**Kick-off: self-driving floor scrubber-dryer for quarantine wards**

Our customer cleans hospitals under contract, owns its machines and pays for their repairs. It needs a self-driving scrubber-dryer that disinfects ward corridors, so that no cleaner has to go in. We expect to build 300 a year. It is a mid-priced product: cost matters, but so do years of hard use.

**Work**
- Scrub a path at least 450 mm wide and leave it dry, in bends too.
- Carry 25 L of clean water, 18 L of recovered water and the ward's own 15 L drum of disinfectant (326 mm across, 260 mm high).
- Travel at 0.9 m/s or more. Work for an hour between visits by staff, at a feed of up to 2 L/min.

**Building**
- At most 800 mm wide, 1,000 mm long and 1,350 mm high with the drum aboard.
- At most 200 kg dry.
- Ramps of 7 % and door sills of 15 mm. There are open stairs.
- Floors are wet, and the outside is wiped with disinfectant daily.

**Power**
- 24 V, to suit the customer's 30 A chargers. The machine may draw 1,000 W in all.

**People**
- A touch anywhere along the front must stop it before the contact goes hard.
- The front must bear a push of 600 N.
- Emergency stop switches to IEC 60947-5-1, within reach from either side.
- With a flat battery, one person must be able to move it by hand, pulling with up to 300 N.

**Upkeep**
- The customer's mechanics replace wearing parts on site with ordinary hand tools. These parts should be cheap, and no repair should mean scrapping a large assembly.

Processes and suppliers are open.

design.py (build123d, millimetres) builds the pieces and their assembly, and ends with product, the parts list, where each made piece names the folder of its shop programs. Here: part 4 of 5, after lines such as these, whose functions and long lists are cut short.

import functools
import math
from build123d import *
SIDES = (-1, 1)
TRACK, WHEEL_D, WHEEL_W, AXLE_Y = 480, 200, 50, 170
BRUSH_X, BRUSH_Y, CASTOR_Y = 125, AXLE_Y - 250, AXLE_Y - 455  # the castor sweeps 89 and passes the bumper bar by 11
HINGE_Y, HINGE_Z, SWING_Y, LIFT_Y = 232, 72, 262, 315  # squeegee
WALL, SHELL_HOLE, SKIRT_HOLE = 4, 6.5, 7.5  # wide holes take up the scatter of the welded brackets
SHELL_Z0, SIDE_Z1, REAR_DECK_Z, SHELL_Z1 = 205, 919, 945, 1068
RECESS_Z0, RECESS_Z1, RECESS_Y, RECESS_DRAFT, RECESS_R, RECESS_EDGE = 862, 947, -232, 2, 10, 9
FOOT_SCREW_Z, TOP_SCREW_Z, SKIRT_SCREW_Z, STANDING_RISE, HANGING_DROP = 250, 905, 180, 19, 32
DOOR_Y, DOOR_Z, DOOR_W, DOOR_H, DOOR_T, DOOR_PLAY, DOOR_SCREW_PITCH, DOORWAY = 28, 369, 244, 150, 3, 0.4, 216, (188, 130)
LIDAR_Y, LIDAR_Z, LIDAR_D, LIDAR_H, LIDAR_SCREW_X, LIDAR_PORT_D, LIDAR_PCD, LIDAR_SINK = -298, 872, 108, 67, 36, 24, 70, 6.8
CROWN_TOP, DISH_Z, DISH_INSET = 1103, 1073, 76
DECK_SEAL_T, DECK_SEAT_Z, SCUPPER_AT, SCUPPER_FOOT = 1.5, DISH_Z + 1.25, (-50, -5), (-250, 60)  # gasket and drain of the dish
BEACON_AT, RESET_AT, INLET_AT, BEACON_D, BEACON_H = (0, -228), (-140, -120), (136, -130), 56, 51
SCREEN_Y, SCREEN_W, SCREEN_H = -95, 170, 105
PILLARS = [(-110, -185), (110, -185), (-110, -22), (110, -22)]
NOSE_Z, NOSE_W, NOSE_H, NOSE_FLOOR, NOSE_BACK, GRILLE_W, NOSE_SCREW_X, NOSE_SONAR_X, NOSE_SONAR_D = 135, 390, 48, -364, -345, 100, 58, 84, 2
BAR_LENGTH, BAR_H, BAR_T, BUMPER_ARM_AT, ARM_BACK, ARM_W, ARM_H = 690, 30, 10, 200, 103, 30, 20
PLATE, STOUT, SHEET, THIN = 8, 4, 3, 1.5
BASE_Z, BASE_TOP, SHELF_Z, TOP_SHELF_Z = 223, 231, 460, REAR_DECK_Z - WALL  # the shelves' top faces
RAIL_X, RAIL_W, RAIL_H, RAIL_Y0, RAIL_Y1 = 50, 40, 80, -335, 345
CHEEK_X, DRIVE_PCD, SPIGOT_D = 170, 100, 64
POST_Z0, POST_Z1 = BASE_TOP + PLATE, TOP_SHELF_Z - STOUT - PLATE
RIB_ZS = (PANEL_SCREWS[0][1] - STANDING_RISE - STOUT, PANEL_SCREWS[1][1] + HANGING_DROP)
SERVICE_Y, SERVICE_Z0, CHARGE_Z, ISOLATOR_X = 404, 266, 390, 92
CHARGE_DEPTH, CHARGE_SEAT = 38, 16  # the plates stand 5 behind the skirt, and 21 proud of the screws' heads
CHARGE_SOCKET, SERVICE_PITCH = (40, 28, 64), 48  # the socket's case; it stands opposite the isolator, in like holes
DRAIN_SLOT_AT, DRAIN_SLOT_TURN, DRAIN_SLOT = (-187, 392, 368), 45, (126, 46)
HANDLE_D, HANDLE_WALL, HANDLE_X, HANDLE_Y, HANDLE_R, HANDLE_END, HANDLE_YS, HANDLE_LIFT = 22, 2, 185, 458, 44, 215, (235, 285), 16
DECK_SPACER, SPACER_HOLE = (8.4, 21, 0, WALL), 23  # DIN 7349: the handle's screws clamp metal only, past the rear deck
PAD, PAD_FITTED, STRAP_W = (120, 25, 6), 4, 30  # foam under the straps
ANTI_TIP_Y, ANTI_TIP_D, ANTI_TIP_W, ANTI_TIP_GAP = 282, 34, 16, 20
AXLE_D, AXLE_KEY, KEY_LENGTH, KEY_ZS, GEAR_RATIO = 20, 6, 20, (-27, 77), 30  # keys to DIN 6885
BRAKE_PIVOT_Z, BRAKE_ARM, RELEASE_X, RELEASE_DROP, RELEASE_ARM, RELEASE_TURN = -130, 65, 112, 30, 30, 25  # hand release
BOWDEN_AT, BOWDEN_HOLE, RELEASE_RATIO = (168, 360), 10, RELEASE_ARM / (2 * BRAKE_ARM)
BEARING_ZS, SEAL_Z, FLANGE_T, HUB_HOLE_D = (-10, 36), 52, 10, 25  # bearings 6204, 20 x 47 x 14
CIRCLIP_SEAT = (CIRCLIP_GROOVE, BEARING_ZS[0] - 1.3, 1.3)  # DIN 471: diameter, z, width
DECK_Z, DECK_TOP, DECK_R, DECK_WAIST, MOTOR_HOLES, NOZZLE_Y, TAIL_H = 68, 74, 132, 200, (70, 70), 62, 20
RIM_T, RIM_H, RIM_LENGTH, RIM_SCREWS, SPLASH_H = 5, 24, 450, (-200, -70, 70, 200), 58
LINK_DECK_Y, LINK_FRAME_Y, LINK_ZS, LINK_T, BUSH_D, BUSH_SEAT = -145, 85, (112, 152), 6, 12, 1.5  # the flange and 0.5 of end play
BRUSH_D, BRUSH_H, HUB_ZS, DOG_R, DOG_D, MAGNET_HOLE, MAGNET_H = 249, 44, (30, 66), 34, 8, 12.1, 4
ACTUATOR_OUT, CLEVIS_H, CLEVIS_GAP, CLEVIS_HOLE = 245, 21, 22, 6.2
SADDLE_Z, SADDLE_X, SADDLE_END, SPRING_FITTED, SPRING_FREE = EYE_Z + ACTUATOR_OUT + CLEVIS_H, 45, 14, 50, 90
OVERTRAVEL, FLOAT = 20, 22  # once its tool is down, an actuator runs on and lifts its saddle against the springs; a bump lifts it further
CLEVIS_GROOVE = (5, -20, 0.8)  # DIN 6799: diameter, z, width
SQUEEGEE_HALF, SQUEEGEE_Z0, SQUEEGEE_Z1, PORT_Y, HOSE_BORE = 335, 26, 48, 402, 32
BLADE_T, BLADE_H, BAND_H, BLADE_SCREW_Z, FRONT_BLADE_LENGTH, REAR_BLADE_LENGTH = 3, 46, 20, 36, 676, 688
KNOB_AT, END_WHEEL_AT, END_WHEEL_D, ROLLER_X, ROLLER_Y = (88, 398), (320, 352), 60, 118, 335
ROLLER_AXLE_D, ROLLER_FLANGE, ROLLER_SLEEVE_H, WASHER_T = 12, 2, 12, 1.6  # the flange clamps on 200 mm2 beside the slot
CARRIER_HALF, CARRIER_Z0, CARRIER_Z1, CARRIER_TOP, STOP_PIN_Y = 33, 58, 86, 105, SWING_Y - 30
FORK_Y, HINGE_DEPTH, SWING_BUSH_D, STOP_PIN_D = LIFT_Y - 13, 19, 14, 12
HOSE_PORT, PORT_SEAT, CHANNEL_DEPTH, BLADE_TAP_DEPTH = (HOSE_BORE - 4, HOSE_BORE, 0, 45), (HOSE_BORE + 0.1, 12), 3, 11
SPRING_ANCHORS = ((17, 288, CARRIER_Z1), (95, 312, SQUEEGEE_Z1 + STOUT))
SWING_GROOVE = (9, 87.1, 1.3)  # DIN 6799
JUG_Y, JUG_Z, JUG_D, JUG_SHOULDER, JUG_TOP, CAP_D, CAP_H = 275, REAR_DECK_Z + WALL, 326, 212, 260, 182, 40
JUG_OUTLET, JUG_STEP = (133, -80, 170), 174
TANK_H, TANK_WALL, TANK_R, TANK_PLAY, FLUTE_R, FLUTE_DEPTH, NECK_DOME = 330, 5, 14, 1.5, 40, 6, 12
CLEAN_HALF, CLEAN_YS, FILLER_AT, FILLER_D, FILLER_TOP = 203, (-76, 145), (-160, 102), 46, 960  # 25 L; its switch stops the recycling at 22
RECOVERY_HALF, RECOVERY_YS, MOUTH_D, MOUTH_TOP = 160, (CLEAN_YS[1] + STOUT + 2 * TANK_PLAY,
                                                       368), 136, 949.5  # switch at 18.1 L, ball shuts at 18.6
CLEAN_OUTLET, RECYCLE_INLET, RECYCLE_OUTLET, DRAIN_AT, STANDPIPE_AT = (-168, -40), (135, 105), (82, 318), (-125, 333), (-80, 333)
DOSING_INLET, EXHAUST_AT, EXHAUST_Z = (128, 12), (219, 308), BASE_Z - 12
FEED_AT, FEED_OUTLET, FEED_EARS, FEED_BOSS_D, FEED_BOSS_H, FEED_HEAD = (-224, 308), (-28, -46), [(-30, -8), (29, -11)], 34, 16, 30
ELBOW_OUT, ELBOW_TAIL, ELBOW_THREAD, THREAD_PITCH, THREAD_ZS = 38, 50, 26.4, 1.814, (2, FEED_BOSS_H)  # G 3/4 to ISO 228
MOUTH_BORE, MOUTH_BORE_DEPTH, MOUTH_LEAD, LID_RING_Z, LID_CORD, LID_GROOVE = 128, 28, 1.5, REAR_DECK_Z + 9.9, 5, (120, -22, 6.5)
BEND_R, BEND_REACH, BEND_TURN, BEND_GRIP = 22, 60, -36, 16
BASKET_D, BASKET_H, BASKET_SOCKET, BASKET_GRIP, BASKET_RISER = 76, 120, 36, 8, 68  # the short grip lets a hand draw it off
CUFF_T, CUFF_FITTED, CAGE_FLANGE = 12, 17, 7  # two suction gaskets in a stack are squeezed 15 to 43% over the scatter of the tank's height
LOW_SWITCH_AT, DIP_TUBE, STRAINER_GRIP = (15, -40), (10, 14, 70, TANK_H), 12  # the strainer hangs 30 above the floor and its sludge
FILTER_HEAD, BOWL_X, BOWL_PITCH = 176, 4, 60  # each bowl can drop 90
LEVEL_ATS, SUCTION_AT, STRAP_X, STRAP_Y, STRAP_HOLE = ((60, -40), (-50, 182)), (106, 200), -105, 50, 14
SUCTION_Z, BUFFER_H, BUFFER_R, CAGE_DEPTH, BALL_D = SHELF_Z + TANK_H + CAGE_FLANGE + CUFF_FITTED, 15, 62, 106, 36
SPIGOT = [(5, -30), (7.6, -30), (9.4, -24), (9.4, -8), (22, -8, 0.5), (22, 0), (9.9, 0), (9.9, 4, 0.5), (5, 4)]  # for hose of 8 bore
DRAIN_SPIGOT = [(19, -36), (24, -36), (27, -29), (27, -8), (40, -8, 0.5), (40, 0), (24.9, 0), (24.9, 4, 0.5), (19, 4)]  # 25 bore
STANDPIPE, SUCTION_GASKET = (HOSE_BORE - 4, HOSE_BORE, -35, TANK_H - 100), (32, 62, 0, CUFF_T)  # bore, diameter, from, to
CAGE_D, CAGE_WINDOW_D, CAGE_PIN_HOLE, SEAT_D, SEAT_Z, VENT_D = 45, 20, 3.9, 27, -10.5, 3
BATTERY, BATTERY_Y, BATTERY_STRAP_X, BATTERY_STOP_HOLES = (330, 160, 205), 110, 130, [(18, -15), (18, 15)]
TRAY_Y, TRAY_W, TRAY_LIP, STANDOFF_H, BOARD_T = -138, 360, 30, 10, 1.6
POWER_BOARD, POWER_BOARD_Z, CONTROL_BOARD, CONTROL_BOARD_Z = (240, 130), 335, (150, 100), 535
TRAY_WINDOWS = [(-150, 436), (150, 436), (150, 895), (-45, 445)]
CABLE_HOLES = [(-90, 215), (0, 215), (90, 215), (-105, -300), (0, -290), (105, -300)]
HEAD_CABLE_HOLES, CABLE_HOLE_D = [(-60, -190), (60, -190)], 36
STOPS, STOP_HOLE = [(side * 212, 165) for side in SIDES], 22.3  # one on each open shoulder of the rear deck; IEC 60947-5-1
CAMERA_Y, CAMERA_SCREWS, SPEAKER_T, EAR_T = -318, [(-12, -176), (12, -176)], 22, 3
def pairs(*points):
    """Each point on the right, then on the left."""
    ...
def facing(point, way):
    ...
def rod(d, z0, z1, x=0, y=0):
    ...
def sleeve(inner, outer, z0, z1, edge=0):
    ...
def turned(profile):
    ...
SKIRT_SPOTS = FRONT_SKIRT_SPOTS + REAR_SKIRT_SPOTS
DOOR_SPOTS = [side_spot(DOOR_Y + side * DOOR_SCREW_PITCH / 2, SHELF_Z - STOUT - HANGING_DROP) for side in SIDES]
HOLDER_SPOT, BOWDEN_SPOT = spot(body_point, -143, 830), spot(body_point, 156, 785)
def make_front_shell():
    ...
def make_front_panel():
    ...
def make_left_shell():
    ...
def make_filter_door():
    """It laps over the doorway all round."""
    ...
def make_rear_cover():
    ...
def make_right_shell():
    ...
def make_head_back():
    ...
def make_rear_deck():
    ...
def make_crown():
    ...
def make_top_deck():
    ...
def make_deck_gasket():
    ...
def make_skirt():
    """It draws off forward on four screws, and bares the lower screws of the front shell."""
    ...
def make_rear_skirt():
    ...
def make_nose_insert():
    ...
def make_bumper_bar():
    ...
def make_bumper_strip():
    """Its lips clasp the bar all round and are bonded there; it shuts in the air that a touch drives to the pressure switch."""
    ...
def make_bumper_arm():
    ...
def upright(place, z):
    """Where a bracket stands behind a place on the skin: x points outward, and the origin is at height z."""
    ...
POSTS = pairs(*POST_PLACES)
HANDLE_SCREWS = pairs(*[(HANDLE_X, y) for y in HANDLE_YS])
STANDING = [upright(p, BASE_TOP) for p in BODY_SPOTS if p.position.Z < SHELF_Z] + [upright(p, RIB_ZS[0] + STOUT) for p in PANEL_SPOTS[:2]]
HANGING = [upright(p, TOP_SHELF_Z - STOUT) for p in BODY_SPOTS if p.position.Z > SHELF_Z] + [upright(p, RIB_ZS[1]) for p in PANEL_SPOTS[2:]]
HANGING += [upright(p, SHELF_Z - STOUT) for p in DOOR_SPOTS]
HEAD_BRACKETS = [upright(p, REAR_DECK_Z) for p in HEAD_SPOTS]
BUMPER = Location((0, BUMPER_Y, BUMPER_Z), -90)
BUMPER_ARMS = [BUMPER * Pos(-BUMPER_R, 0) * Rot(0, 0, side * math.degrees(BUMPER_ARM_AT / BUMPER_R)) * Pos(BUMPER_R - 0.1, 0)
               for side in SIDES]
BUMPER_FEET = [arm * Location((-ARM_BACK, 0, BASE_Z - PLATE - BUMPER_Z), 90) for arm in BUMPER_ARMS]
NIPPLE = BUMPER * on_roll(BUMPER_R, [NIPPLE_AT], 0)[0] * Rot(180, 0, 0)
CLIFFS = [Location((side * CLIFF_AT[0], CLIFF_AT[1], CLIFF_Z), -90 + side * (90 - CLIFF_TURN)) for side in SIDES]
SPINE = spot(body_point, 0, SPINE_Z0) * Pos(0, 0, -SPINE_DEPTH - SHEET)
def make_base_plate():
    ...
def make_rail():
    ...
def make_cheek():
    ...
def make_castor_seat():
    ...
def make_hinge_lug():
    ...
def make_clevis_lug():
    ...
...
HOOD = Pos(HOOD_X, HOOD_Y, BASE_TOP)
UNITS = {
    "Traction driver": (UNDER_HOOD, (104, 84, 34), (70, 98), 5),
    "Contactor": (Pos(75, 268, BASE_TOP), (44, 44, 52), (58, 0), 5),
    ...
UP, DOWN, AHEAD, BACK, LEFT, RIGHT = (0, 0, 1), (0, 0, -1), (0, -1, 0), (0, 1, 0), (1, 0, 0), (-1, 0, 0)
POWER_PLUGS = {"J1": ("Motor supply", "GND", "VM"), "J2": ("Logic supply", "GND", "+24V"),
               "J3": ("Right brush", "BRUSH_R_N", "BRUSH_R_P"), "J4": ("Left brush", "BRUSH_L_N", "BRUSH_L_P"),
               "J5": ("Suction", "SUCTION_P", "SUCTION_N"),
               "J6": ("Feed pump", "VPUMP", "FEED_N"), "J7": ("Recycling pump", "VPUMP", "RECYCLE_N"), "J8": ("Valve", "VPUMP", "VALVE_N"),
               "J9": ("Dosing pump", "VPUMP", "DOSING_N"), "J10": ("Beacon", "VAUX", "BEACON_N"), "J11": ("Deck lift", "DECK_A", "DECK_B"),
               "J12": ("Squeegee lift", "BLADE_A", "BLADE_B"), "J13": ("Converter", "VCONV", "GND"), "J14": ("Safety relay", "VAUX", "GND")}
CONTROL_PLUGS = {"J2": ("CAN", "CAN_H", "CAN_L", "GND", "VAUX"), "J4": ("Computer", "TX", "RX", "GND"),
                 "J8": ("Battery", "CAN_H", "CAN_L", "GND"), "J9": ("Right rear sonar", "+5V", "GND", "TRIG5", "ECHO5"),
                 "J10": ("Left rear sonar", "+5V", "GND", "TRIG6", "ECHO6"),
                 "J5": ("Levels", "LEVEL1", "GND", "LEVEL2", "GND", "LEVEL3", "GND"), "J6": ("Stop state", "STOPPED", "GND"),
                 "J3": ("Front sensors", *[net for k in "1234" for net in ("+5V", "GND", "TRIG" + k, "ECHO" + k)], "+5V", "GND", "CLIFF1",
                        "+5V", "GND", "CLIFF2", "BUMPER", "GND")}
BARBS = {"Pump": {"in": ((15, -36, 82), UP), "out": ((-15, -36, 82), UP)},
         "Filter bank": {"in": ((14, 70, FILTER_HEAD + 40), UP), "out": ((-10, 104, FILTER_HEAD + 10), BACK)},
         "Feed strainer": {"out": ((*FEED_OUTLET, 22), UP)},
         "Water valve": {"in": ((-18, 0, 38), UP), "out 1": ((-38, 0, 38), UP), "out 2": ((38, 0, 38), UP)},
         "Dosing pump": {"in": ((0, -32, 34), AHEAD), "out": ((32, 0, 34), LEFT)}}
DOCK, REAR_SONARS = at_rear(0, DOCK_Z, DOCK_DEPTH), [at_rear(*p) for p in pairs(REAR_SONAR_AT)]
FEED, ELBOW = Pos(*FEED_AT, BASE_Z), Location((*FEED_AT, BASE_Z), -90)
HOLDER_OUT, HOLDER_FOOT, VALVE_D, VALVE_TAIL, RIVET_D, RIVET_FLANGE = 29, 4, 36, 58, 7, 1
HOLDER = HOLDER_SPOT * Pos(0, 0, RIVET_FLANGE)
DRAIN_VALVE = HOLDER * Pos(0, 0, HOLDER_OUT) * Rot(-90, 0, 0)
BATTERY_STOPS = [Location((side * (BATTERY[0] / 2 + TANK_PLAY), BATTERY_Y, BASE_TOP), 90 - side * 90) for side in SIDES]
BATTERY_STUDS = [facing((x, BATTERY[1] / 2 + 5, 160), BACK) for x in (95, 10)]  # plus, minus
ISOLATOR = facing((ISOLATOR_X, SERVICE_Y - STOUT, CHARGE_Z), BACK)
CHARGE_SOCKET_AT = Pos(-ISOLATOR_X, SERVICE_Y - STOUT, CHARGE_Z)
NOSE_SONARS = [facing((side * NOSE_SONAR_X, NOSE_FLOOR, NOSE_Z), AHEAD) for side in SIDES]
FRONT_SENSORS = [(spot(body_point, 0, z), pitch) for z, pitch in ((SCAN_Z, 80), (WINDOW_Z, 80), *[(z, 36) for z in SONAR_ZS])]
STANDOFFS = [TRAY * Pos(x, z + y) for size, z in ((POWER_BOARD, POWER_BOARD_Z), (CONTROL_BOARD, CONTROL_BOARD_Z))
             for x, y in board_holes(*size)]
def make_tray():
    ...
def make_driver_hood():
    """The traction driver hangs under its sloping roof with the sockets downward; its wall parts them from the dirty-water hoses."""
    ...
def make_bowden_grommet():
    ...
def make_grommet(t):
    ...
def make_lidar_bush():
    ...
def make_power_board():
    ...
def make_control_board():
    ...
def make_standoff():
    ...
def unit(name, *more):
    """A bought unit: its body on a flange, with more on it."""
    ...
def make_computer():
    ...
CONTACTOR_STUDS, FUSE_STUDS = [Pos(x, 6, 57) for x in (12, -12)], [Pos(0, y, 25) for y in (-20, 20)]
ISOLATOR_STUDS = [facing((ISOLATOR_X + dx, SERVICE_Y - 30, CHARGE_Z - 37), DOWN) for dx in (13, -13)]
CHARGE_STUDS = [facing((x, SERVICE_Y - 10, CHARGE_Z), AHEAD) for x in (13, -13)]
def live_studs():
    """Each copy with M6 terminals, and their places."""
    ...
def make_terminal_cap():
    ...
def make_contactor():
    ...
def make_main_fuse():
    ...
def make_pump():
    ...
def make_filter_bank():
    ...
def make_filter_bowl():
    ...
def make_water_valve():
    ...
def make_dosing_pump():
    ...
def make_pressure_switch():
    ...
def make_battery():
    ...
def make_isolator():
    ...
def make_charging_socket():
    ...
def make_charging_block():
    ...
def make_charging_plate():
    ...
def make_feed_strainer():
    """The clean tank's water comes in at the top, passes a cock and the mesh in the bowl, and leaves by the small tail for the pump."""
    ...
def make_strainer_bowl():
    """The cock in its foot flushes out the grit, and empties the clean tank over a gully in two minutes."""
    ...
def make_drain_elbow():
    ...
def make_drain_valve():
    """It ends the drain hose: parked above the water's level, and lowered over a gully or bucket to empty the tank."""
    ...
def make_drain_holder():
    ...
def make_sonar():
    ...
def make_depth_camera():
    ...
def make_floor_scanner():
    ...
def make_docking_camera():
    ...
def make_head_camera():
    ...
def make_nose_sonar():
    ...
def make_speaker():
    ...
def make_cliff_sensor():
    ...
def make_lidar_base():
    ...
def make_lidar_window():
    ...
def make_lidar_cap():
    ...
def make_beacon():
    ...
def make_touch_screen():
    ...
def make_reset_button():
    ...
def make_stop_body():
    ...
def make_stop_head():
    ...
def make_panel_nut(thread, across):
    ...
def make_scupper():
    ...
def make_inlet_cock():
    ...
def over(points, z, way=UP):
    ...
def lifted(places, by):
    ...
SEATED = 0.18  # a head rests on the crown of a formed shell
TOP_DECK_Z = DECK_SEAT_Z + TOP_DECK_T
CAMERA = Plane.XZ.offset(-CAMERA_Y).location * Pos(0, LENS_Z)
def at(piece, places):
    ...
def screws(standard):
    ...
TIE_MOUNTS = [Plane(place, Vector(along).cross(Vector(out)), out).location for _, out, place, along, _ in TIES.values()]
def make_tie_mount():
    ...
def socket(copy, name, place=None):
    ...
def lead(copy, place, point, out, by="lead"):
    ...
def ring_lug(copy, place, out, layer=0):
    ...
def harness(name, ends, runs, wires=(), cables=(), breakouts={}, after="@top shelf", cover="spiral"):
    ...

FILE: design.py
def cable(name, kind, d, start, end, way, cores=(), amps=0.5, **more):
    cores = {"cores": [[net, str(k), str(k), colour, load] for k, (net, colour, load) in enumerate(cores, 1)]} if cores else {"amps": amps}
    return harness(name, {"a": start, "b": end}, [["a", *way, "b"]],
                   cables=[{"kind": kind, **({"d": d} if d else {}), "from": "a", "to": "b", **cores}], cover=None, **more)


def harnesses():
    power = lambda *refs: {ref: {"board": "Power board-1", "ref": ref, "keyed": "coloured housing",
                                 **({"mm2": 6} if ref == "J1" else {})} for ref in refs}
    control = lambda ref: {"board": "Control board-1", "ref": ref, "keyed": "label"}
    load = lambda ref, end, size, amps, leads=(1, 2): [[net, f"{ref}.{k}", f"{end}.{pin}", f"{size} flex " + ("red", "black")[pin - 1], amps]
                                                       for k, (net, pin) in enumerate(zip(POWER_PLUGS[ref][1:], leads), 1)]
    screened = lambda ref, end: {"kind": f"{len(CONTROL_PLUGS[ref]) - 1}x0.14 screened twisted cable", "d": 3.6, "from": ref + "c", "to": end,
                                 "cores": [[net, str(k), str(k), colour, 0.1]
                                           for k, (net, colour) in enumerate(zip(CONTROL_PLUGS[ref][1:], ("white", "brown", "green", "yellow")), 1)]}
    box = lambda point, out: {**lead("Fuse box-1", UNITS["Fuse box"][0], point, out), "row": BACK}
    signals = lambda ref, first, end, count: [[net, f"{ref}c.{first + k}", f"{end}.{k + 1}",
                                               "AWG26 " + {"+5V": "red", "GND": "black"}.get(net, ("white", "yellow")[k % 2]), 0.05]
                                              for k, net in enumerate(CONTROL_PLUGS[ref][first:first + count])]
    battery = lambda k, *way: ring_lug("Battery-1", Pos(0, BATTERY_Y, BASE_TOP) * BATTERY_STUDS[k], *way)
    fuse = lambda k, *way: ring_lug("Main fuse-1", UNITS["Main fuse"][0] * FUSE_STUDS[k], *way)
    contactor = lambda k, *way: ring_lug("Contactor-1", UNITS["Contactor"][0] * CONTACTOR_STUDS[k], *way)
    isolator = lambda k, *way: ring_lug("Isolator-1", ISOLATOR_STUDS[k], *way)
    charger = lambda k, *way: ring_lug("Charging block-1", CHARGE_STUDS[k], *way)
    pigtail = lambda x, z, out: lead("Charging socket-1", CHARGE_SOCKET_AT, (x, -CHARGE_SOCKET[1] / 2, z), out)
    heavy = lambda name, net, a, b, way, amps=44: harness(name, {"a": a, "b": b}, [["a", *way, "b"]],
                                                          [[net, "a.1", "b.1", "16 mm2 flex " + ("black" if net == "GND" else "red"),
                                                            amps]], cover=None)
    brush = lambda k: lead(f"Brush motor-{k}", BRUSHES[k - 1], (0, 0, DECK_Z + STOUT + 198), UP)
    pump = lambda k, name: lead(f"Pump-{k}", UNITS[name][0], (0, 38, 48.5), UP)
    lift = lambda k: lead(f"Actuator-{k}", ACTUATORS[k - 1], (0, 36, -4), UP)
    computer, screen, deck = functools.partial(socket, "Computer-1"), Pos(0, SCREEN_Y, TOP_DECK_Z), Pos(0, 0, TOP_DECK_Z)
    phases = [("U", "yellow", 7.8), ("V", "green", 7.8), ("W", "blue", 7.8), ("BRAKE_P", "red 0.5 mm2", 0.4),
              ("BRAKE_N", "black 0.5 mm2", 0.4)]
    feedback = list(zip("ENC_5V ENC_GND A B HALL_U HALL_V HALL_W".split(), "red black white brown yellow green blue".split(), [0.1] * 7))
    motor = lambda k, hand, way: cable(hand + " motor", "5x1 screened cable", 7,
                                       lead(f"Drive motor-{k}", DRIVES[k - 1], (46, 0, -82), LEFT),
                                       {**socket("Traction driver-1", f"motor {k}"), "keyed": "label"},
                                       way, [(f"{net}{k}", *rest) for net, *rest in phases])
    encoder = lambda k, hand, way: cable(hand + " encoder", "7x0.14 screened cable", 4.8,
                                         lead(f"Drive encoder-{k}", DRIVES[k - 1], (28, 0, -153), LEFT),
                                         {**socket("Traction driver-1", f"encoder {k}"), "keyed": "label"},
                                         way, [(f"{net}{k}", *rest) for net, *rest in feedback])
    return [
        heavy("Battery to fuse", "BAT", battery(0, DOWN), fuse(0, (-0.5, -1, 0)), [150]),
        heavy("Fuse to isolator", "FUSED", fuse(1, BACK), isolator(0, LEFT), [150, (152, 355, 300)]),
        heavy("Isolator to contactor", "+24V", isolator(1, AHEAD), contactor(0, (-0.4, 1, 0)), [105, (76, 325, 322)]),
        heavy("Charging plus", "+24V", charger(0, DOWN), isolator(1, RIGHT, 1.4), [75], 30),
        heavy("Charging minus", "GND", charger(1, UP), battery(1, UP), [120, "c1", 130], 30),
        heavy("Socket plus", "+24V", pigtail(CHARGE_SOCKET[0] / 2, -20, LEFT), charger(0, (-1, 0, -1), 1.4), [82], 30),
        heavy("Socket minus", "GND", pigtail(CHARGE_SOCKET[0] / 2, 0, LEFT), charger(1, RIGHT, 1.4), [49], 30),
        heavy("Switched feed", "VM", contactor(1, (-0.3, -1, 0)), box((0, 10, 30), UP), [160], 41),
        heavy("Live feed", "+24V", contactor(0, (1, -0.3, 0), 1.4), box((25, -10, 30), UP), [155], 3),
        heavy("Return", "GND", battery(1, (0.3, 0, -1), 1.4), box((-25, -10, 30), UP), [180, (35, 232, 335)]),
        harness("Traction supply", {"box": box((-35, 8, 20), RIGHT), "driver": {**socket("Traction driver-1", "supply"), "mm2": 6}},
                [["box", 270, (-30, 218, 395), (-52, 210, 285), "driver"]],
                [["GND", "box.1", "driver.1", "6 mm2 silicone black", 16], ["VM", "box.2", "driver.2", "6 mm2 silicone red", 16]]),
        motor(1, "Right", [205, (-90, 215, 227)]),
        motor(2, "Left", [345, (90, 215, 227), (40, 208, 280), (-40, 222, 268)]),
        encoder(1, "Right", [55, "e1", 245, (-7, 211, 227), (-70, 245, 255)]),
        encoder(2, "Left", [55, "e2", 230, (7, 214, 227), (-45, 255, 255)]),
        harness("Right base",
                {**power("J3", "J6", "J8", "J11", "J12"), **{ref + "c": control(ref) for ref in ("J2", "J8", "J9")},
                 "driver": socket("Traction driver-1", "can"), "pack": socket("Battery-1", "can", Pos(0, BATTERY_Y, BASE_TOP)),
                 "sonar": socket("Nose sonar-3", "plug", REAR_SONARS[0]),
                 "brush": brush(1), "pump": pump(1, "Feed pump"),
                 "valve": lead("Water valve-1", UNITS["Water valve"][0], (10, 0, 56), UP), "deck": lift(1), "squeegee": lift(2)},
                [["J3", 85, "y"], ["J6", 105, "y"], ["J8", 120, "y"], ["J11", 140, "y"], ["J12", 150, "y"], ["J2c", 130, "y"],
                 ["J8c", 140, "y"], ["J9c", 145, "y"], ["r4", 150, "pack"],
                 ["r4", 90, "r7", 245, (-165, 322, 400), (-145, 325, 320), "sonar"],
                 ["y", 80, "r1", 69, "r2", 124, "r3", 135, "r4", 145, "r6", 195, "squeegee"],
                 ["r1", 240, (-120, -30, 395), "brush"], ["r2", 100, "r5", 205, "valve"], ["r5", 186, "deck"],
                 ["r3", 275, (-228, -15, 420), "pump"], ["r4", 240, (-192, 228, 380), (-175, 224, 295), "driver"]],
                load("J3", "brush", "AWG14", 7.9, leads=(2, 1))  # plus, on the XT60's pin 2, goes to the red lead
                + load("J6", "pump", "AWG20", 0.9) + load("J8", "valve", "AWG20", 0.2)
                + load("J11", "deck", "AWG20", 2) + load("J12", "squeegee", "AWG20", 2),
                [screened("J2", "driver"), screened("J8", "pack"), screened("J9", "sonar")],
                {"y": ((-150, -165, 436), BACK)}),
        harness("Left base",
                {**power("J1", "J2", "J4", "J7", "J14"), "relay": socket("Safety relay-1", "supply"), "brush": brush(2),
                 "pump": pump(2, "Recycling pump"), "coil": socket("Contactor-1", "coil"),
                 "switched": box((35, 9, 20), LEFT), "live": box((35, -11, 20), LEFT), "driver": socket("Traction driver-1", "stop"),
                 "J10c": control("J10"), "sonar": socket("Nose sonar-4", "plug", REAR_SONARS[1]),
                 "interlock": pigtail(CHARGE_SOCKET[0] / 2, 20, LEFT)},
                [["J1", 160, "y"], ["J2", 175, "y"], ["J4", 85, "y"], ["J7", 105, "y"], ["J14", 195, "y"], ["relay", 125, "y"], ["J10c", 140, "y"],
                 ["y", 76, "l1", 125, "l2", 180, "l3", 58, "z"],
                 ["l1", 240, (120, -30, 395), "brush"], ["l2", 250, (188, 130, 370), "pump"], ["switched", 60, "z"], ["live", 70, "z"],
                 ["coil", 185, "z"], ["z", 115, "c2", 175, "c3", 265, (-190, 248, 390), (-175, 250, 298), "driver"],
                 ["l3", 165, (160, 270, 440), "l4", 205, "sonar"], ["c3", 155, "c4", 85, "interlock"]],
                [["GND", "switched.1", "J1.1", "6 mm2 silicone black", 25], ["VM", "switched.2", "J1.2", "6 mm2 silicone red", 25],
                 ["GND", "live.1", "J2.1", "AWG16 flex black", 3], ["+24V", "live.2", "J2.2", "AWG16 flex orange", 3],
                 *load("J4", "brush", "AWG14", 7.9),  # plus goes to the black lead, so the left brush turns against the right
                 *load("J7", "pump", "AWG20", 0.9), *load("J14", "relay", "AWG22", 0.3),
                 ["COIL_FEED", "relay.3", "interlock.1", "AWG22 violet", 0.2], ["COIL_P", "interlock.2", "coil.1", "AWG22 violet", 0.2],
                 *[[net, f"relay.{k + 2}", f"coil.{k}", f"AWG22 {colour}", 0.2]
                   for k, (net, colour) in enumerate((("COIL_N", "grey"), ("MIRROR_A", "blue"), ("MIRROR_B", "white")), 2)],
                 *[[f"STO{k}", f"relay.{k + 6}", f"driver.{k}", "AWG22 yellow", 0.02] for k in (1, 2)]],
                [screened("J10", "sonar")], {"y": ((150, -165, 436), BACK), "z": ((165, 238, 432), (-1, 1, -0.2))}),
        harness("Upper",
                {**power("J5", "J9", "J10"), "J5c": control("J5"), "relay": socket("Safety relay-1", "inputs"),
                 "suction": lead("Suction motor-1", Pos(*SUCTION_AT, SUCTION_Z), (0, -36, 90), AHEAD),
                 "dosing": lead("Dosing pump-1", UNITS["Dosing pump"][0], (0, 0, 44), UP, "spade 2.8"),
                 "beacon": lead("Beacon-1", deck, (*BEACON_AT, -18), DOWN, "ferrule"),
                 "reset": lead("Reset button-1", deck, (*RESET_AT, -32), DOWN, "spade 2.8"),
                 **{f"stop{k}": lead(f"Stop button-{k}", Pos(*place, REAR_DECK_Z), (0, 0, -47), DOWN, "ferrule")
                    for k, place in enumerate(STOPS, 1)},
                 **{f"level{k}": lead(copy, Pos(*place, TANK_TOP), (0, 0, 12), UP)
                    for k, (copy, place) in enumerate(zip(("Level switch-1", "Short level switch-1"), LEVEL_ATS), 1)},
                 "level3": lead("Low level switch-1", Pos(*LOW_SWITCH_AT, TANK_TOP), (0, 0, 12), UP)},
                [["J5", 75, "y"], ["J9", 90, "y"], ["J10", 95, "y"],
                 ["y", 145, "u1", 170, "u2", 115, "u3", 190, (150, -165, 870), (150, -136, 895), "s1", 130, "s2", 205, "s3", 180, "level2"],
                 ["J5c", 170, "u2"], ["relay", 160, "u2"], ["s1", 190, "level1"], ["s1", 225, "level3"], ["s2", 165, "suction"],
                 ["s2", 180, (200, 125, 870), "stop2"], ["s3", 135, "s4", 165, (-185, 168, 860), "stop1"],
                 ["u3", 220, (60, -190, 930), "z"], ["z", 255, "dosing"], ["z", 170, "beacon"], ["z", 270, "reset"]],
                [*load("J5", "suction", "AWG16", 6.3), *load("J9", "dosing", "AWG20", 0.2), *load("J10", "beacon", "AWG20", 0.1),
                 *signals("J5", 1, "level1", 2), *signals("J5", 3, "level2", 2), *signals("J5", 5, "level3", 2),
                 *[[net, start, end, "AWG22 yellow", 0.05] for k, a, b in ((1, 1, 2), (2, 3, 4))  # each channel runs through both buttons
                   for net, start, end in ((f"S{k}1", f"relay.{a}", f"stop1.{a}"), (f"S{k}_LINK", f"stop1.{b}", f"stop2.{a}"),
                                           (f"S{k}2", f"stop2.{b}", f"relay.{b}"))],
                 *[[net, f"relay.{k + 4}", f"reset.{k}", "AWG22 blue", 0.05] for k, net in enumerate(("S33", "S34"), 1)]],
                breakouts={"y": ((75, -195, 445), (1, 0, 0.6)), "z": ((60, -190, 965), UP)}),
        harness("Front",
                {"J3c": control("J3"), "audio": computer("speaker"), "bumper": socket("Pressure switch-1", "contact"),
                 "edge": socket("Pressure switch-1", "safety"), "relay": socket("Safety relay-1", "edge"),
                 "speaker": lead("Speaker-1", Pos(0, NOSE_BACK - 1, NOSE_Z), (0, 0, 14), BACK),
                 **{f"sonar{k}": socket(f"Sonar-{k}", "plug", FRONT_SENSORS[k + 1][0]) for k in (1, 2)},
                 **{f"nose{k}": socket(f"Nose sonar-{k}", "plug", place) for k, place in enumerate(NOSE_SONARS, 1)},
                 **{f"cliff{k}": lead(f"Cliff sensor-{k}", place, (-19, 0, -9), RIGHT) for k, place in enumerate(CLIFFS, 1)}},
                [["J3c", 90, "y"], ["audio", 140, "y"], ["y", 130, "f1", 160, "f3"], ["y", 115, "sonar1"], ["y", 225, "f2", 55, "sonar2"],
                 ["relay", 85, "y"], ["f3", 145, "edge"], ["f3", 160, "bumper"], ["f3", 225, (0, -290, 227), "speaker"],
                 ["f3", 230, (-100, -300, 245), "z1", 100, "nose1"], ["z1", 48, "k1", 135, "b1", 95, (-226, -262, 116), "cliff1"],
                 ["f3", 150, (105, -300, 235), "z2", 100, "nose2"], ["z2", 48, "k2", 135, "b2", 95, (226, -262, 116), "cliff2"]],
                [*[wire for k, end in enumerate(("sonar1", "sonar2", "nose1", "nose2")) for wire in signals("J3", 4 * k + 1, end, 4)],
                 *signals("J3", 17, "cliff1", 3), *signals("J3", 20, "cliff2", 3), *signals("J3", 23, "bumper", 2),
                 *[[net, f"relay.{k}", f"edge.{k}", "AWG24 yellow", 0.05] for k, net in enumerate(("S41", "S42", "S51", "S52"), 1)],
                 ["SPEAKER_P", "audio.1", "speaker.1", "AWG24 brown", 0.6], ["SPEAKER_N", "audio.2", "speaker.2", "AWG24 grey", 0.6]],
                breakouts={"y": ((48, -230, 560), BACK), "z1": ((-105, -300, 205), UP), "z2": ((105, -300, 205), UP)}),
        harness("Converter feed", {**power("J13"), "converter": socket("Converter-1", "in")},
                [["J13", 310, (-50, -240, 440), "converter"]], load("J13", "converter", "AWG18", 2.5), cover="twisted"),
        harness("12 V", {"out": socket("Converter-1", "out"), "computer": computer("supply"), "router": socket("Router-1", "supply")},
                [["out", 52, "y"], ["computer", 90, "y"], ["router", 115, "y"]],
                [[net, f"out.{first + k}", f"{end}.{k + 1}", f"AWG18 {colour}", amps]
                 for first, end, amps in ((1, "computer", 3.8), (3, "router", 0.5))
                 for k, (net, colour) in enumerate((("+12V", "yellow"), ("GND", "black")))],
                breakouts={"y": ((-115, -200, 605), UP)}),
        harness("Stop state", {"J6c": control("J6"), "relay": socket("Safety relay-1", "state")}, [["J6c", 135, (85, -235, 555), "relay"]],
                [["STOPPED", "J6c.1", "relay.1", "AWG24 white", 0.01], ["GND", "J6c.2", "relay.2", "AWG24 black", 0.01]], cover="twisted"),
        harness("Serial", {"J4c": control("J4"), "computer": computer("serial")}, [["J4c", 100, "computer"]],
                signals("J4", 1, "computer", 3), cover="twisted"),
        cable("Link", "ribbon 20-way", None, {**control("J1"), "exit": DOWN}, {"board": "Power board-1", "ref": "J15", "exit": UP}, [115]),
        cable("Router", "Cat6", 5, computer("router"), socket("Router-1", "lan"), [125]),
        cable("Lidar", "Cat6", 5, computer("lidar"), lead("Lidar window-1", Pos(0, LIDAR_Y, TOP_SCREW_Z), (0, LIDAR_D / 2 - 2, 0), BACK),
              [170, (0, -215, 905)], after="@lidar"),
        cable("Depth camera", "USB cable", 4, computer("depth"), socket("Depth camera-1", "usb", FRONT_SENSORS[1][0]), [300]),
        cable("Floor scanner", "USB cable", 4, computer("floor"), socket("Floor scanner-1", "usb", FRONT_SENSORS[0][0]), [315, "d1", 155]),
        cable("Docking camera", "USB cable", 4, computer("dock"), socket("Docking camera-1", "usb", DOCK),
              [370, (-35, -185, 560), (-42, -180, 465), (-45, -136, 445), "m1", 232, "m2", 100, "m3", 150]),
        cable("Head camera", "USB cable", 4, computer("camera"), socket("Head camera-1", "usb", CAMERA),
              [320, (-53, -194, 939), (-30, -240, 1005)]),
        cable("Touch", "USB cable", 4, computer("touch"), socket("Touch screen-1", "usb", screen),
              [350, (-57, -183, 939), (-45, -150, 1000), (-38, -115, 975)]),
        cable("Video", "HDMI cable", 4.5, computer("video"), socket("Touch screen-1", "video", screen),
              [350, (-67, -191, 939), (-70, -155, 1000), (-67, -115, 970)]),
        cable("Bumper air", "black silicone hose", 6,
              lead("Pressure switch-1", UNITS["Pressure switch"][0], (0, -30, 17), AHEAD, "fitting"),
              lead("Bumper nipple-1", NIPPLE, (0, 0, TAIL_H), UP, "fitting"), [285, (105, -292, 227), (122, -310, 90)], amps=0),
    ]


def hose_tails():
    """The tips of the tails for hose of 8 bore, by copy and port; z points out of each."""
    units = {"Pump-1": "Feed pump", "Pump-2": "Recycling pump", "Filter bank-1": "Filter bank", "Water valve-1": "Water valve",
             "Dosing pump-1": "Dosing pump"}
    return {**{f"Spigot-{k}": place * facing((0, 0, SPIGOT[0][1]), DOWN) for k, place in enumerate(SPIGOTS, 1)},
            **{f"{copy}.{port}": UNITS[name][0] * Plane(tip, BACK if out[2] else UP, out).location
               for copy, name in units.items() for port, (tip, out) in BARBS[copy[:-2]].items()},
            "Feed strainer-1": FEED * facing(*BARBS["Feed strainer"]["out"]),
            **{f"Nozzle-{k}": brush * Pos(0, NOZZLE_Y, DECK_TOP + TAIL_H) for k, brush in enumerate(BRUSHES, 1)},
            **dict(zip(("Inlet cock-1", "Scupper-1"), over((INLET_AT, SCUPPER_AT), TOP_DECK_Z - 30, DOWN)))}


SPIGOTS = over([RECYCLE_INLET, DOSING_INLET, RECYCLE_OUTLET], TANK_TOP, DOWN)
TAILS = hose_tails()
DRAIN_SPIGOTS = over([DRAIN_AT, CLEAN_OUTLET], SHELF_Z)
DRAIN_TAILS = {**{f"Drain spigot-{k}": place * Plane((0, 0, DRAIN_SPIGOT[0][1]), RIGHT, DOWN).location
                  for k, place in enumerate(DRAIN_SPIGOTS, 1)},
               "Drain elbow-1": ELBOW * Plane((ELBOW_TAIL, 0, ELBOW_OUT), BACK, LEFT).location,
               "Drain valve-1": DRAIN_VALVE * facing((0, 0, -VALVE_TAIL), DOWN)}
AIR_TAILS = {"Hose port-1": Pos(0, PORT_Y, SQUEEGEE_Z1 - PORT_SEAT[1] + HOSE_PORT[3]),
             "Standpipe-1": Plane((*STANDPIPE_AT, SHELF_Z + STANDPIPE[2]), BACK, DOWN).location,
             "Suction motor-1": Pos(*SUCTION_AT, SUCTION_Z) * BLOWER_OUTLET,
             "Hose port-2": Location((*EXHAUST_AT, EXHAUST_Z + HOSE_PORT[3]), -90)}


def hoses():
    """Each end is pushed over its tail and held by an ear clip."""
    def hose(name, start, end, *way):
        return cable(name, "clear PVC hose", 11, *[lead(tail.split(".")[0], TAILS[tail], (0, 0, 0), UP, "fitting") for tail in (start, end)],
                     way, amps=0)

    return [
        hose("Strainer to feed pump", "Feed strainer-1", "Pump-1.in", 355, (-246, 215, 325), (-243, 70, 372)),
        hose("Feed pump to valve", "Pump-1.out", "Water valve-1.in", 315, (-170, 16, 385), (-70, 18, 350)),
        *[hose(f"Valve to {hand} brush", f"Water valve-1.out {k}", f"Nozzle-{k}", 325, (side * 82, -4, 315),
               (side * BRUSH_X, BRUSH_Y + NOZZLE_Y, BASE_TOP)) for k, hand, side in zip((1, 2), ("right", "left"), SIDES)],
        hose("Tank to filters", "Spigot-3", "Filter bank-1.in", 185, "h1", 520, (215, 135, 850), (232, 105, 650)),
        hose("Filters to recycling pump", "Filter bank-1.out", "Pump-2.in", 150),
        hose("Recycling pump to tank", "Pump-2.out", "Spigot-1", 650, (225, 190, 500), (200, 165, 760), (172, 135, 872)),
        hose("Cock to dosing pump", "Inlet cock-1", "Dosing pump-1.in", 185, (105, -95, 975)),
        hose("Dosing pump to tank", "Dosing pump-1.out", "Spigot-2", 185, (*DOSING_INLET, TOP_SHELF_Z - 10)),
    ]


def loose_hoses():
    """The jug's line, the squeegee's stretch hose, the exhaust, the tanks' ribbed hoses, the dish's drain, and the brakes' cable."""
    def hose(d, finish, *through):
        return {"d": d, "finish": finish, "through": [list(p) if isinstance(p[0], str) else ["frame", *p] for p in through]}

    off, onto = (lambda tip, way=way: (tip.position, tip.z_axis.direction * way) for way in (1, -1))
    dirty, clean, elbow, valve = DRAIN_TAILS.values()
    right, left = ((lever * Pos(4, -BRAKE_ARM)).position for lever in BRAKE_LEVERS)
    jug, eye = Vector(0, JUG_Y, JUG_Z + 12) + JUG_OUTLET, RELEASE.position - (0, 0, RELEASE_DROP + RELEASE_ARM)
    return [
        hose(10, "#2b1c1a rubber", (jug, UP), (jug + (6, -50, 22), (0, -1, -0.1)),
             ((INLET_AT[0] + 3, INLET_AT[1] + 40, TOP_DECK_Z + 62), AHEAD), ((*INLET_AT, TOP_DECK_Z + 34), DOWN)),
        hose(38, "black rubber", ("squeegee", (0, PORT_Y, SQUEEGEE_Z1 - PORT_SEAT[1] + HOSE_PORT[3]), UP),
             ((-10, 388, BASE_Z), (-0.2, -0.1, 1)), ((*STANDPIPE_AT, SHELF_Z + STANDPIPE[2]), UP)),
        hose(38, "black rubber", ((Pos(*SUCTION_AT, SUCTION_Z) * BLOWER_OUTLET).position, BLOWER_OUTLET.z_axis.direction),
             ((214, 242, 765), DOWN), ((222, 250, SHELF_Z + 20), DOWN), onto(AIR_TAILS["Hose port-2"])),
        hose(32, "black rubber", off(dirty), ((-181, 358, DRAIN_SLOT_AT[2] - 5), (-1, 0.45, 0)), ((-237, 383, 424), UP), onto(valve)),
        hose(32, "black rubber", off(clean), ((-187, 35, 312), (-0.1, 1, -0.7)), ((-208, 150, 266), (-0.25, 1, -0.15)), onto(elbow)),
        hose(11, "clear", off(TAILS["Scupper-1"]), ((-55, -35, TOP_SHELF_Z), DOWN), ((-150, 0, 850), (-1, 0.4, -0.3)),
             ((-235, 25, 760), DOWN), ((*SCUPPER_FOOT, 400), DOWN), ((*SCUPPER_FOOT, BASE_Z - 15), DOWN)),
        # The sheath bears on the left yoke and the wire draws the right one, so both brakes open alike
        hose(5, "black plastic", ("release lever", eye + (6, 0, 0), LEFT), (eye + (36, 0, 0), LEFT), ((182, 455, 820), DOWN),
             ((150, 448, 788), (-1, -0.3, -0.1)), onto(BOWDEN_SPOT), ((125, 384, 750), (0.4, 0, -1)), ((165, 374, 660), (0.1, -0.1, -1)),
             ((*BOWDEN_AT, SHELF_Z), DOWN), ((*BOWDEN_AT, BASE_Z), DOWN), ((135, 300, 185), AHEAD), ((125, 160, 175), (0, -1, -0.4)),
             ((100, 108, 112), (-1, -0.2, -0.7)), ("left brake lever", left, RIGHT)),
        hose(1.6, "stainless steel", ("left brake lever", left, RIGHT), ("right brake lever", right, RIGHT)),
    ]


if __name__ == "__main__":
    across = lambda x, y, z: Plane.YZ.offset(x - PLATE / 2).location * Pos(y, z)
    cheek_xs = [side * (CHEEK_X - PLATE / 2) for side in SIDES]
    guides, pivots = over(GUIDES, SADDLE_Z), LINK_PIVOTS + HINGES
    bearings = [drive * Pos(0, 0, z) for z in BEARING_ZS for drive in DRIVES]
    studs = sum(live_studs().values(), [])
    cage, lidar = Pos(*SUCTION_AT, TANK_TOP), Pos(0, LIDAR_Y, LIDAR_Z)
    inlet = Location((*STANDPIPE_AT, SHELF_Z + STANDPIPE[3]), BEND_TURN)
    padded = [*pairs((BATTERY_STRAP_X, BATTERY_Y, BASE_TOP + BATTERY[2])),
              *[(STRAP_X, sum(ys) / 2, TANK_TOP) for ys in (CLEAN_YS, RECOVERY_YS)]]
    assembly = Compound(children=[
        Pos(0, 0, BASE_Z) * make_base_plate(),  # Base plate-1
        *at(make_rail(), [Plane.XZ.offset(-RAIL_Y1).location * Pos(side * RAIL_X, BASE_Z - RAIL_H / 2) for side in SIDES]),  # Rail
        *at(make_cheek(), [across(x, AXLE_Y, WHEEL_D / 2) for x in cheek_xs]),  # Cheek
        CASTOR * make_castor_seat(),  # Castor seat-1
        *at(make_hinge_lug(), [across(side * (CARRIER_HALF + BUSH_SEAT + PLATE / 2), HINGE_Y, HINGE_Z) for side in SIDES]),  # Hinge lug
        *at(make_saddle_pillar(), over(GUIDES, BASE_Z)),  # Saddle pillar
        *at(make_standing_bracket(), STANDING),  # Standing bracket
        *at(make_hanging_bracket(), HANGING),  # Hanging bracket
        *at(make_head_bracket(), HEAD_BRACKETS),  # Head bracket
        *at(make_skirt_bracket(), [upright(p, BASE_Z) for p in SKIRT_SPOTS]),  # Skirt bracket
        *at(make_cliff_bracket(), CLIFFS),  # Cliff bracket
        *at(make_foot_plate(), over(POSTS, BASE_TOP) + BUMPER_FEET),  # Foot plate
        *at(make_post(), over(POSTS, POST_Z0)),  # Post
        *at(make_nut_plate(), over(POSTS + HANDLE_SCREWS[:2], POST_Z1)),  # Nut plate
        Pos(0, 0, RIB_ZS[0]) * make_lower_rib(),  # Lower rib-1
        Pos(0, 0, RIB_ZS[1]) * make_upper_rib(),  # Upper rib-1
        SPINE * make_sensor_spine(),  # Sensor spine-1
        Pos(0, 0, SHELF_Z) * make_tank_shelf(),  # Tank shelf-1
        *at(make_tank_stop(), TANK_STOPS),  # Tank stop
        Pos(0, 0, TOP_SHELF_Z) * make_top_shelf(),  # Top shelf-1
        *at(make_head_pillar(), over(PILLARS, TOP_SHELF_Z)),  # Head pillar
        Pos() * make_front_shell(),  # Front shell-1
        Pos() * make_front_panel(),  # Front panel-1
        Pos() * make_left_shell(),  # Left shell-1
        Pos() * make_filter_door(),  # Filter door-1

        *at(make_thumb_screw(), lifted(DOOR_SPOTS, DOOR_PLAY + DOOR_T + SEATED)),  # Thumb screw
        *at(turned(sleeve(5, 14, 0, 0.5)), DOOR_SPOTS),  # Retaining washer
        Pos() * make_right_shell(),  # Right shell-1
        Pos() * make_rear_cover(),  # Rear cover-1
        Pos() * make_rear_deck(),  # Rear deck-1
        Pos() * make_head_back(),  # Head back-1
        Pos() * make_crown(),  # Crown-1
        Pos(0, 0, DISH_Z) * make_deck_gasket(),  # Deck gasket-1
        Pos(0, 0, DECK_SEAT_Z) * make_top_deck(),  # Top deck-1
        Pos() * make_skirt(),  # Skirt-1
        Pos() * make_rear_skirt(),  # Rear skirt-1
        Pos() * make_nose_insert(),  # Nose insert-1
        BUMPER * Pos(0, 0, -BAR_H / 2) * make_bumper_bar(),  # Bumper bar-1
        BUMPER * make_bumper_strip(),  # Bumper strip-1
        NIPPLE * make_hose_tail(5, 4),  # Bumper nipple-1
        *at(make_bumper_arm(), BUMPER_ARMS),  # Bumper arm
        Pos(0, 0, REAR_DECK_Z + HANDLE_LIFT) * make_handle(),  # Handle-1
        *at(make_tube_saddle(), over(HANDLE_SCREWS, REAR_DECK_Z)),  # Tube saddle
        *at(turned(sleeve(*DECK_SPACER)), over(HANDLE_SCREWS, TOP_SHELF_Z)),  # Deck spacer
        *at(make_handle_core(), [Pos(*p) * Plane.XZ.location for p in pairs((HANDLE_X, HANDLE_END, REAR_DECK_Z + HANDLE_LIFT))]),  # Handle core
        *at(make_gearbox(), DRIVES),  # Gearbox
        *at(make_gearbox_output(), DRIVES),  # Gearbox output
        *at(make_drive_stator(), DRIVES),  # Drive motor
        *at(make_drive_rotor(), DRIVES),  # Drive rotor
        *at(make_drive_brake(), DRIVES),  # Drive brake
        *at(make_brake_lever(), BRAKE_LEVERS),  # Brake lever
        RELEASE * make_release_body(),  # Release body-1
        RELEASE * make_release_cap(),  # Release cap-1
        RELEASE * Pos(0, 0, -RELEASE_DROP) * make_release_lever(),  # Release lever-1
        BOWDEN_SPOT * make_bowden_grommet(),  # Bowden grommet-1
        *at(make_anti_tip_wheel(), ANTI_TIPS),  # Anti tip wheel
        *at(make_shoulder_screw(ANTI_TIP_W), ANTI_TIPS),  # Anti tip screw
        *at(make_drive_encoder(), DRIVES),  # Drive encoder
        *at(make_bearing_housing(), DRIVES),  # Bearing housing
        *at(turned(sleeve(28.7, 47, 0, 14, 0.3)), bearings),  # Bearing outer ring
        *at(turned(sleeve(AXLE_D, 28.6, 0, 14, 0.3)), bearings),  # Bearing inner ring
        *at(make_shaft_seal(), lifted(DRIVES, SEAL_Z)),  # Shaft seal
        *at(make_circlip(), lifted(DRIVES, CIRCLIP_SEAT[1] + 0.05)),  # Circlip
        *at(make_axle(), DRIVES),  # Axle
        *at(make_key(AXLE_KEY), [drive * seat for seat in KEY_SEATS for drive in DRIVES]),  # Axle key
        *at(make_wheel_hub(), DRIVES),  # Wheel hub
        *at(make_tread(), DRIVES),  # Tread
        *at(turned(sleeve(9, 28, 0, 3)), lifted(DRIVES, 92)),  # Wheel washer
        CASTOR * make_castor_plate(),  # Castor plate-1
        CASTOR * make_castor_fork(),  # Castor fork-1
        CASTOR * CASTOR_AXLE * make_castor_wheel(),  # Castor wheel-1
        Pos(0, BRUSH_Y, DECK_Z) * make_deck_plate(),  # Deck plate-1
        *at(make_deck_lug(), [across(x, LINK_DECK_Y, DECK_TOP) for x in cheek_xs]),  # Deck lug
        *at(make_deck_rim(), RIMS),  # Deck rim
        *at(make_splash_skirt(), [rim * Pos(RIM_T, 0, RIM_H / 2 - SPLASH_SKIRT["z"]) for rim in RIMS]),  # Splash skirt
        *at(make_splash_band(), [rim * Pos(RIM_T + BLADE_T, 0, (RIM_H - BAND_H) / 2) for rim in RIMS]),  # Splash band
        *at(make_link(), LINKS),  # Link
        *at(make_bush(10, 9), lifted(pivots, BUSH_SEAT)),  # Pivot bush
        *at(make_shoulder_screw(10), pivots + END_WHEELS),  # Pivot screw
        *at(make_brush_motor(), BRUSHES),  # Brush motor
        *at(make_brush_shaft(), BRUSHES),  # Brush shaft
        *at(make_key(5), [brush * BRUSH_KEY for brush in BRUSHES]),  # Brush key
        *at(make_brush_hub(), BRUSHES),  # Brush hub
        *at(turned(sleeve(6.4, 18, 0, 1.6)), lifted(BRUSHES, 36.4)),  # Hub washer
        *at(make_grooved_pin(DOG_D, 16), [brush * Pos(*p, 36) for brush in BRUSHES for p in DOGS]),  # Drive pin
        *at(rod(12, 0, 4), [brush * Pos(*p, BRUSH_H) for brush in BRUSHES for p in MAGNETS]),  # Magnet
        *at(make_brush(), BRUSHES),  # Brush
        *at(make_brush_plate(), BRUSHES),  # Brush plate
        *at(make_hose_tail(6, 8), [brush * Pos(0, NOZZLE_Y, DECK_TOP) for brush in BRUSHES]),  # Nozzle
        *at(make_actuator(), ACTUATORS),  # Actuator
        *at(make_actuator_rod(), lifted(ACTUATORS, -ACTUATOR_OUT)),  # Actuator rod
        *at(make_clevis_lug(), CLEVIS_LUGS),  # Clevis lug
        *at(make_clevis_pin(), CLEVISES),  # Clevis pin
        *at(make_e_clip(5, 11, 0.7), lifted(CLEVISES, CLEVIS_GROOVE[1] + 0.05)),  # Clevis clip
        *at(make_saddle(), [Pos(0, y, SADDLE_Z) for y in (BRUSH_Y, LIFT_Y)]),  # Saddle
        *at(make_shoulder_screw(80), lifted(guides, -OVERTRAVEL)),  # Guide screw
        *at(make_load_spring(), lifted(guides, PLATE)),  # Load spring
        *at(make_stop_sleeve(), lifted(guides, PLATE)),  # Stop sleeve
        *at(turned(sleeve(10.5, 20, 0, 2)), lifted(guides, PLATE + SPRING_FITTED)),  # Spring washer
        Pos() * make_carrier(),  # Carrier-1
        *at(make_bush(12, 12), [facing((0, SWING_Y, CARRIER_Z0), UP), facing((0, SWING_Y, CARRIER_Z1), DOWN)]),  # Swing bush
        Pos(0, STOP_PIN_Y, CARRIER_Z1 - 40) * make_grooved_pin(STOP_PIN_D, 40),  # Stop pin-1
        Pos(0, SWING_Y) * make_swing_pin(),  # Swing pin-1
        Location((0, SWING_Y, SWING_GROOVE[1] + 0.05), 90) * make_e_clip(9, 18.5, 1.1),  # Swing clip-1
        Pos() * make_swing_plate(),  # Swing plate-1
        *at(make_spring_anchor(), [Pos(*p) for p in pairs(*SPRING_ANCHORS)]),  # Spring anchor
        *at(make_centring_spring(), lifted([facing(a, b - a) for a, b in SPRING_ENDS], 4)),  # Centring spring
        *at(make_support_roller(), lifted(ROLLERS, ROLLER_FLANGE)),  # Support roller
        *at(make_roller_sleeve(), ROLLERS),  # Roller sleeve
        *at(turned(sleeve(8.4, 16, 0, WASHER_T)), lifted(ROLLERS, ROLLER_SLEEVE_H) + lifted(ROLLERS, -STOUT - WASHER_T)),  # Roller washer
        Pos() * make_squeegee_body(),  # Squeegee body-1
        FRONT_FACE * Pos(-BLADE_T, 0) * make_front_blade(),  # Front blade-1
        FRONT_FACE * Pos(-BLADE_T - THIN, 0, SQUEEGEE_Z0) * make_front_band(),  # Front band-1
        REAR_FACE * make_rear_blade(),  # Rear blade-1
        REAR_FACE * Pos(BLADE_T, 0, SQUEEGEE_Z0) * make_rear_band(),  # Rear band-1
        *at(make_hose_port(), [Pos(0, PORT_Y, SQUEEGEE_Z1 - PORT_SEAT[1]), Pos(*EXHAUST_AT, EXHAUST_Z)]),  # Hose port
        Pos(*EXHAUST_AT, EXHAUST_Z) * make_exhaust_filter(),  # Exhaust filter-1
        *at(make_end_wheel(), END_WHEELS),  # End wheel
        *at(make_end_plug(), over(pairs(END_WHEEL_AT), SQUEEGEE_Z0)),  # End plug
        *at(make_star_knob(), over(pairs(KNOB_AT), SQUEEGEE_Z1 + STOUT)),  # Star knob
        Pos(0, 0, SHELF_Z) * make_clean_tank(),  # Clean tank-1
        Pos(0, 0, SHELF_Z) * make_recovery_tank(),  # Recovery tank-1
        *at(make_spigot(), SPIGOTS),  # Spigot
        Pos(*RECYCLE_OUTLET, SHELF_Z) * make_dip_tube(),  # Dip tube-1
        Pos(*RECYCLE_OUTLET, SHELF_Z + DIP_TUBE[2]) * make_strainer(),  # Strainer-1
        *at(make_hose_clip(8, 12, 7.5, 5.5, 2), TAILS.values()),  # Ear clip
        *at(make_hose_clip(25, 33, 10, 9, 5), DRAIN_TAILS.values()),  # Drain hose clip
        *at(make_hose_clip(HOSE_BORE, 39, 6, 9, 5), AIR_TAILS.values()),  # Air hose clip
        *at(make_drain_spigot(), DRAIN_SPIGOTS),  # Drain spigot
        Pos(*STANDPIPE_AT, SHELF_Z) * make_standpipe(),  # Standpipe-1
        *at(make_inlet_bend(), [inlet, inlet * BEND_TIP]),  # Inlet bend
        inlet * BEND_TIP * BEND_TIP * Pos(0, 0, -BASKET_SOCKET) * make_debris_basket(),  # Debris basket-1
        Pos(*LEVEL_ATS[0], TANK_TOP) * make_level_switch(70),  # Level switch-1
        Pos(*LEVEL_ATS[1], TANK_TOP) * make_level_switch(43),  # Short level switch-1
        Pos(*LOW_SWITCH_AT, TANK_TOP) * make_level_switch(TANK_H - 15),  # Low level switch-1
        LONG_STRAP * make_long_strap(),  # Long strap-1
        Pos(0, STRAP_Y, SHELF_Z) * make_cross_strap(),  # Cross strap-1
        Pos(*FILLER_AT, FILLER_TOP) * make_filler_cap(),  # Filler cap-1
        Pos(*FILLER_AT, REAR_DECK_Z) * make_filler_collar(),  # Filler collar-1
        Pos(0, JUG_Y, REAR_DECK_Z) * make_mouth_collar(),  # Mouth collar-1
        cage * make_float_cage(),  # Float cage-1
        cage * make_cage_gasket(),  # Cage gasket-1
        cage * Pos(0, 0, -TANK_WALL) * make_cage_ring(),  # Cage ring-1
        cage * make_float_screen(),  # Float screen-1
        cage * Pos(0, 0, BALL_Z) * make_float_ball(),  # Float ball-1
        cage * facing((-CAGE_D / 2, 0, CAGE_PIN_Z), LEFT) * make_grooved_pin(4, CAGE_D),  # Cage pin-1
        *at(make_suction_gasket(), [Pos(*SUCTION_AT, SUCTION_Z - CUFF_T - k * CUFF_FITTED / 2) for k in (0, 1)]),  # Suction gasket
        Pos(*SUCTION_AT, SUCTION_Z) * make_suction_motor(),  # Suction motor-1
        *at(make_buffer(), over(BUFFERS, TOP_SHELF_Z - STOUT)),  # Buffer
        Pos(0, JUG_Y, REAR_DECK_Z) * make_tank_lid(),  # Tank lid-1
        Pos(0, JUG_Y, LID_RING_Z) * make_lid_ring(),  # Lid ring-1
        Pos(0, JUG_Y, LID_RING_Z + LID_GROOVE[1] + LID_GROOVE[2] / 2) * make_lid_gasket(),  # Lid gasket-1
        Pos(0, JUG_Y, JUG_Z) * make_jug(),  # Jug-1
        Pos(0, JUG_Y, JUG_Z + JUG_TOP) * make_jug_cap(),  # Jug cap-1
        FEED * make_feed_strainer(),  # Feed strainer-1
        FEED * Pos(0, 0, -FEED_HEAD) * make_strainer_bowl(),  # Strainer bowl-1
        ELBOW * make_drain_elbow(),  # Drain elbow-1
        HOLDER_SPOT * make_rivet_nut(),  # Rivet nut-1
        HOLDER * make_drain_holder(),  # Drain holder-1
        DRAIN_VALVE * make_drain_valve(),  # Drain valve-1
        *at(make_pump(), [UNITS["Feed pump"][0], UNITS["Recycling pump"][0]]),  # Pump
        UNITS["Filter bank"][0] * make_filter_bank(),  # Filter bank-1
        *at(make_filter_bowl(), [UNITS["Filter bank"][0] * Pos(BOWL_X, k * BOWL_PITCH, FILTER_HEAD) for k in (-1, 0, 1)]),  # Filter bowl
        UNITS["Water valve"][0] * make_water_valve(),  # Water valve-1
        UNITS["Dosing pump"][0] * make_dosing_pump(),  # Dosing pump-1
        Pos(*INLET_AT, TOP_DECK_Z) * make_inlet_cock(),  # Inlet cock-1
        Pos(*SCUPPER_AT, TOP_DECK_Z) * make_scupper(),  # Scupper-1
        *at(make_panel_nut(12, 17), over([INLET_AT, SCUPPER_AT], DECK_SEAT_Z)),  # Inlet nut
        Pos(0, BATTERY_Y, BASE_TOP) * make_battery(),  # Battery-1
        *at(make_battery_strap(), [Location((side * BATTERY_STRAP_X, BATTERY_Y, BASE_TOP), 90) for side in SIDES]),  # Battery strap
        *at(make_battery_stop(), BATTERY_STOPS),  # Battery stop
        *at(make_strap_pad(), [Location((x, y, z + PAD_FITTED), 90) for x, y, z in padded]),  # Strap pad
        UNITS["Main fuse"][0] * make_main_fuse(),  # Main fuse-1
        Pos(ISOLATOR.position) * make_isolator(),  # Isolator-1
        CHARGE_SOCKET_AT * make_charging_socket(),  # Charging socket-1
        Pos(0, SERVICE_Y, CHARGE_Z) * make_charging_block(),  # Charging block-1
        *at(make_charging_plate(), [Pos(side * 15, SERVICE_Y + CHARGE_DEPTH, CHARGE_Z) for side in SIDES]),  # Charging plate
        UNITS["Contactor"][0] * make_contactor(),  # Contactor-1
        UNITS["Fuse box"][0] * unit("Fuse box"),  # Fuse box-1
        *at(make_terminal_cap(), studs),  # Terminal cap
        UNITS["Traction driver"][0] * unit("Traction driver"),  # Traction driver-1
        HOOD * make_driver_hood(),  # Driver hood-1
        UNITS["Pressure switch"][0] * make_pressure_switch(),  # Pressure switch-1
        Pos(0, 0, BASE_TOP) * make_tray(),  # Tray-1
        *at(make_grommet(STOUT), [TRAY * Pos(*p) for p in TRAY_WINDOWS] + over(HEAD_CABLE_HOLES, TOP_SHELF_Z)),  # Upper grommet
        *at(make_grommet(PLATE), over(CABLE_HOLES, BASE_TOP)),  # Base grommet
        facing((0, RECESS_Y + WALL + 0.1 + STOUT, TOP_SCREW_Z), BACK) * make_lidar_bush(),  # Lidar bush-1
        *at(make_tie_mount(), TIE_MOUNTS),  # Tie mount
        *at(make_standoff(), STANDOFFS),  # Standoff
        TRAY * Pos(0, POWER_BOARD_Z, STANDOFF_H) * make_power_board(),  # Power board-1
        TRAY * Pos(0, CONTROL_BOARD_Z, STANDOFF_H) * make_control_board(),  # Control board-1
        UNITS["Computer"][0] * make_computer(),  # Computer-1
        UNITS["Router"][0] * unit("Router"),  # Router-1
        UNITS["Converter"][0] * unit("Converter"),  # Converter-1
        UNITS["Safety relay"][0] * unit("Safety relay"),  # Safety relay-1
        FRONT_SENSORS[0][0] * make_floor_scanner(),  # Floor scanner-1
        DOCK * make_docking_camera(),  # Docking camera-1
        FRONT_SENSORS[1][0] * make_depth_camera(),  # Depth camera-1
        *at(make_sonar(), [place for place, _ in FRONT_SENSORS[2:]]),  # Sonar
        *at(make_nose_sonar(), NOSE_SONARS + REAR_SONARS),  # Nose sonar
        Plane.XZ.offset(SPEAKER_T + 1 - NOSE_BACK).location * Pos(0, NOSE_Z) * make_speaker(),  # Speaker-1
        *at(make_cliff_sensor(), CLIFFS),  # Cliff sensor
        Pos(0, 0, TOP_SHELF_Z) * make_camera_bracket(),  # Camera bracket-1
        CAMERA * make_head_camera(),  # Head camera-1
        lidar * make_lidar_bracket(),  # Lidar bracket-1
        lidar * make_lidar_base(),  # Lidar base-1
        lidar * make_lidar_window(),  # Lidar window-1
        lidar * make_lidar_cap(),  # Lidar cap-1
        Pos(*BEACON_AT, TOP_DECK_Z) * make_beacon(),  # Beacon-1
        Pos(0, SCREEN_Y, TOP_DECK_Z) * make_touch_screen(),  # Touch screen-1
        Pos(*RESET_AT, TOP_DECK_Z) * make_reset_button(),  # Reset button-1
        *at(make_stop_body(), over(STOPS, REAR_DECK_Z)),  # Stop button
        *at(make_stop_head(), over(STOPS, REAR_DECK_Z)),  # Stop head
        *at(make_panel_nut(22, 26), over([BEACON_AT, RESET_AT], DECK_SEAT_Z) + over(STOPS, TOP_SHELF_Z)),  # Panel nut
        *screws("ISO4762 M3x6"),  # Cap screw M3x6
        *screws("ISO4762 M3x8"),  # Cap screw M3x8
        *screws("ISO4762 M3x10"),  # Cap screw M3x10
        *screws("ISO4762 M4x8"),  # Cap screw M4x8
        *screws("ISO4762 M4x12"),  # Cap screw M4x12
        *screws("ISO4762 M4x20"),  # Cap screw M4x20
        *screws("ISO4762 M5x10"),  # Cap screw M5x10
        *screws("ISO4762 M5x30"),  # Cap screw M5x30
        *screws("ISO4762 M6x12"),  # Cap screw M6x12
        *screws("ISO4762 M6x16"),  # Cap screw M6x16
        *screws("ISO4762 M8x16"),  # Cap screw M8x16
        *screws("ISO4762 M8x30"),  # Cap screw M8x30
        *screws("ISO7380 M4x6"),  # Button screw M4x6
        *screws("ISO7380 M4x14"),  # Button screw M4x14
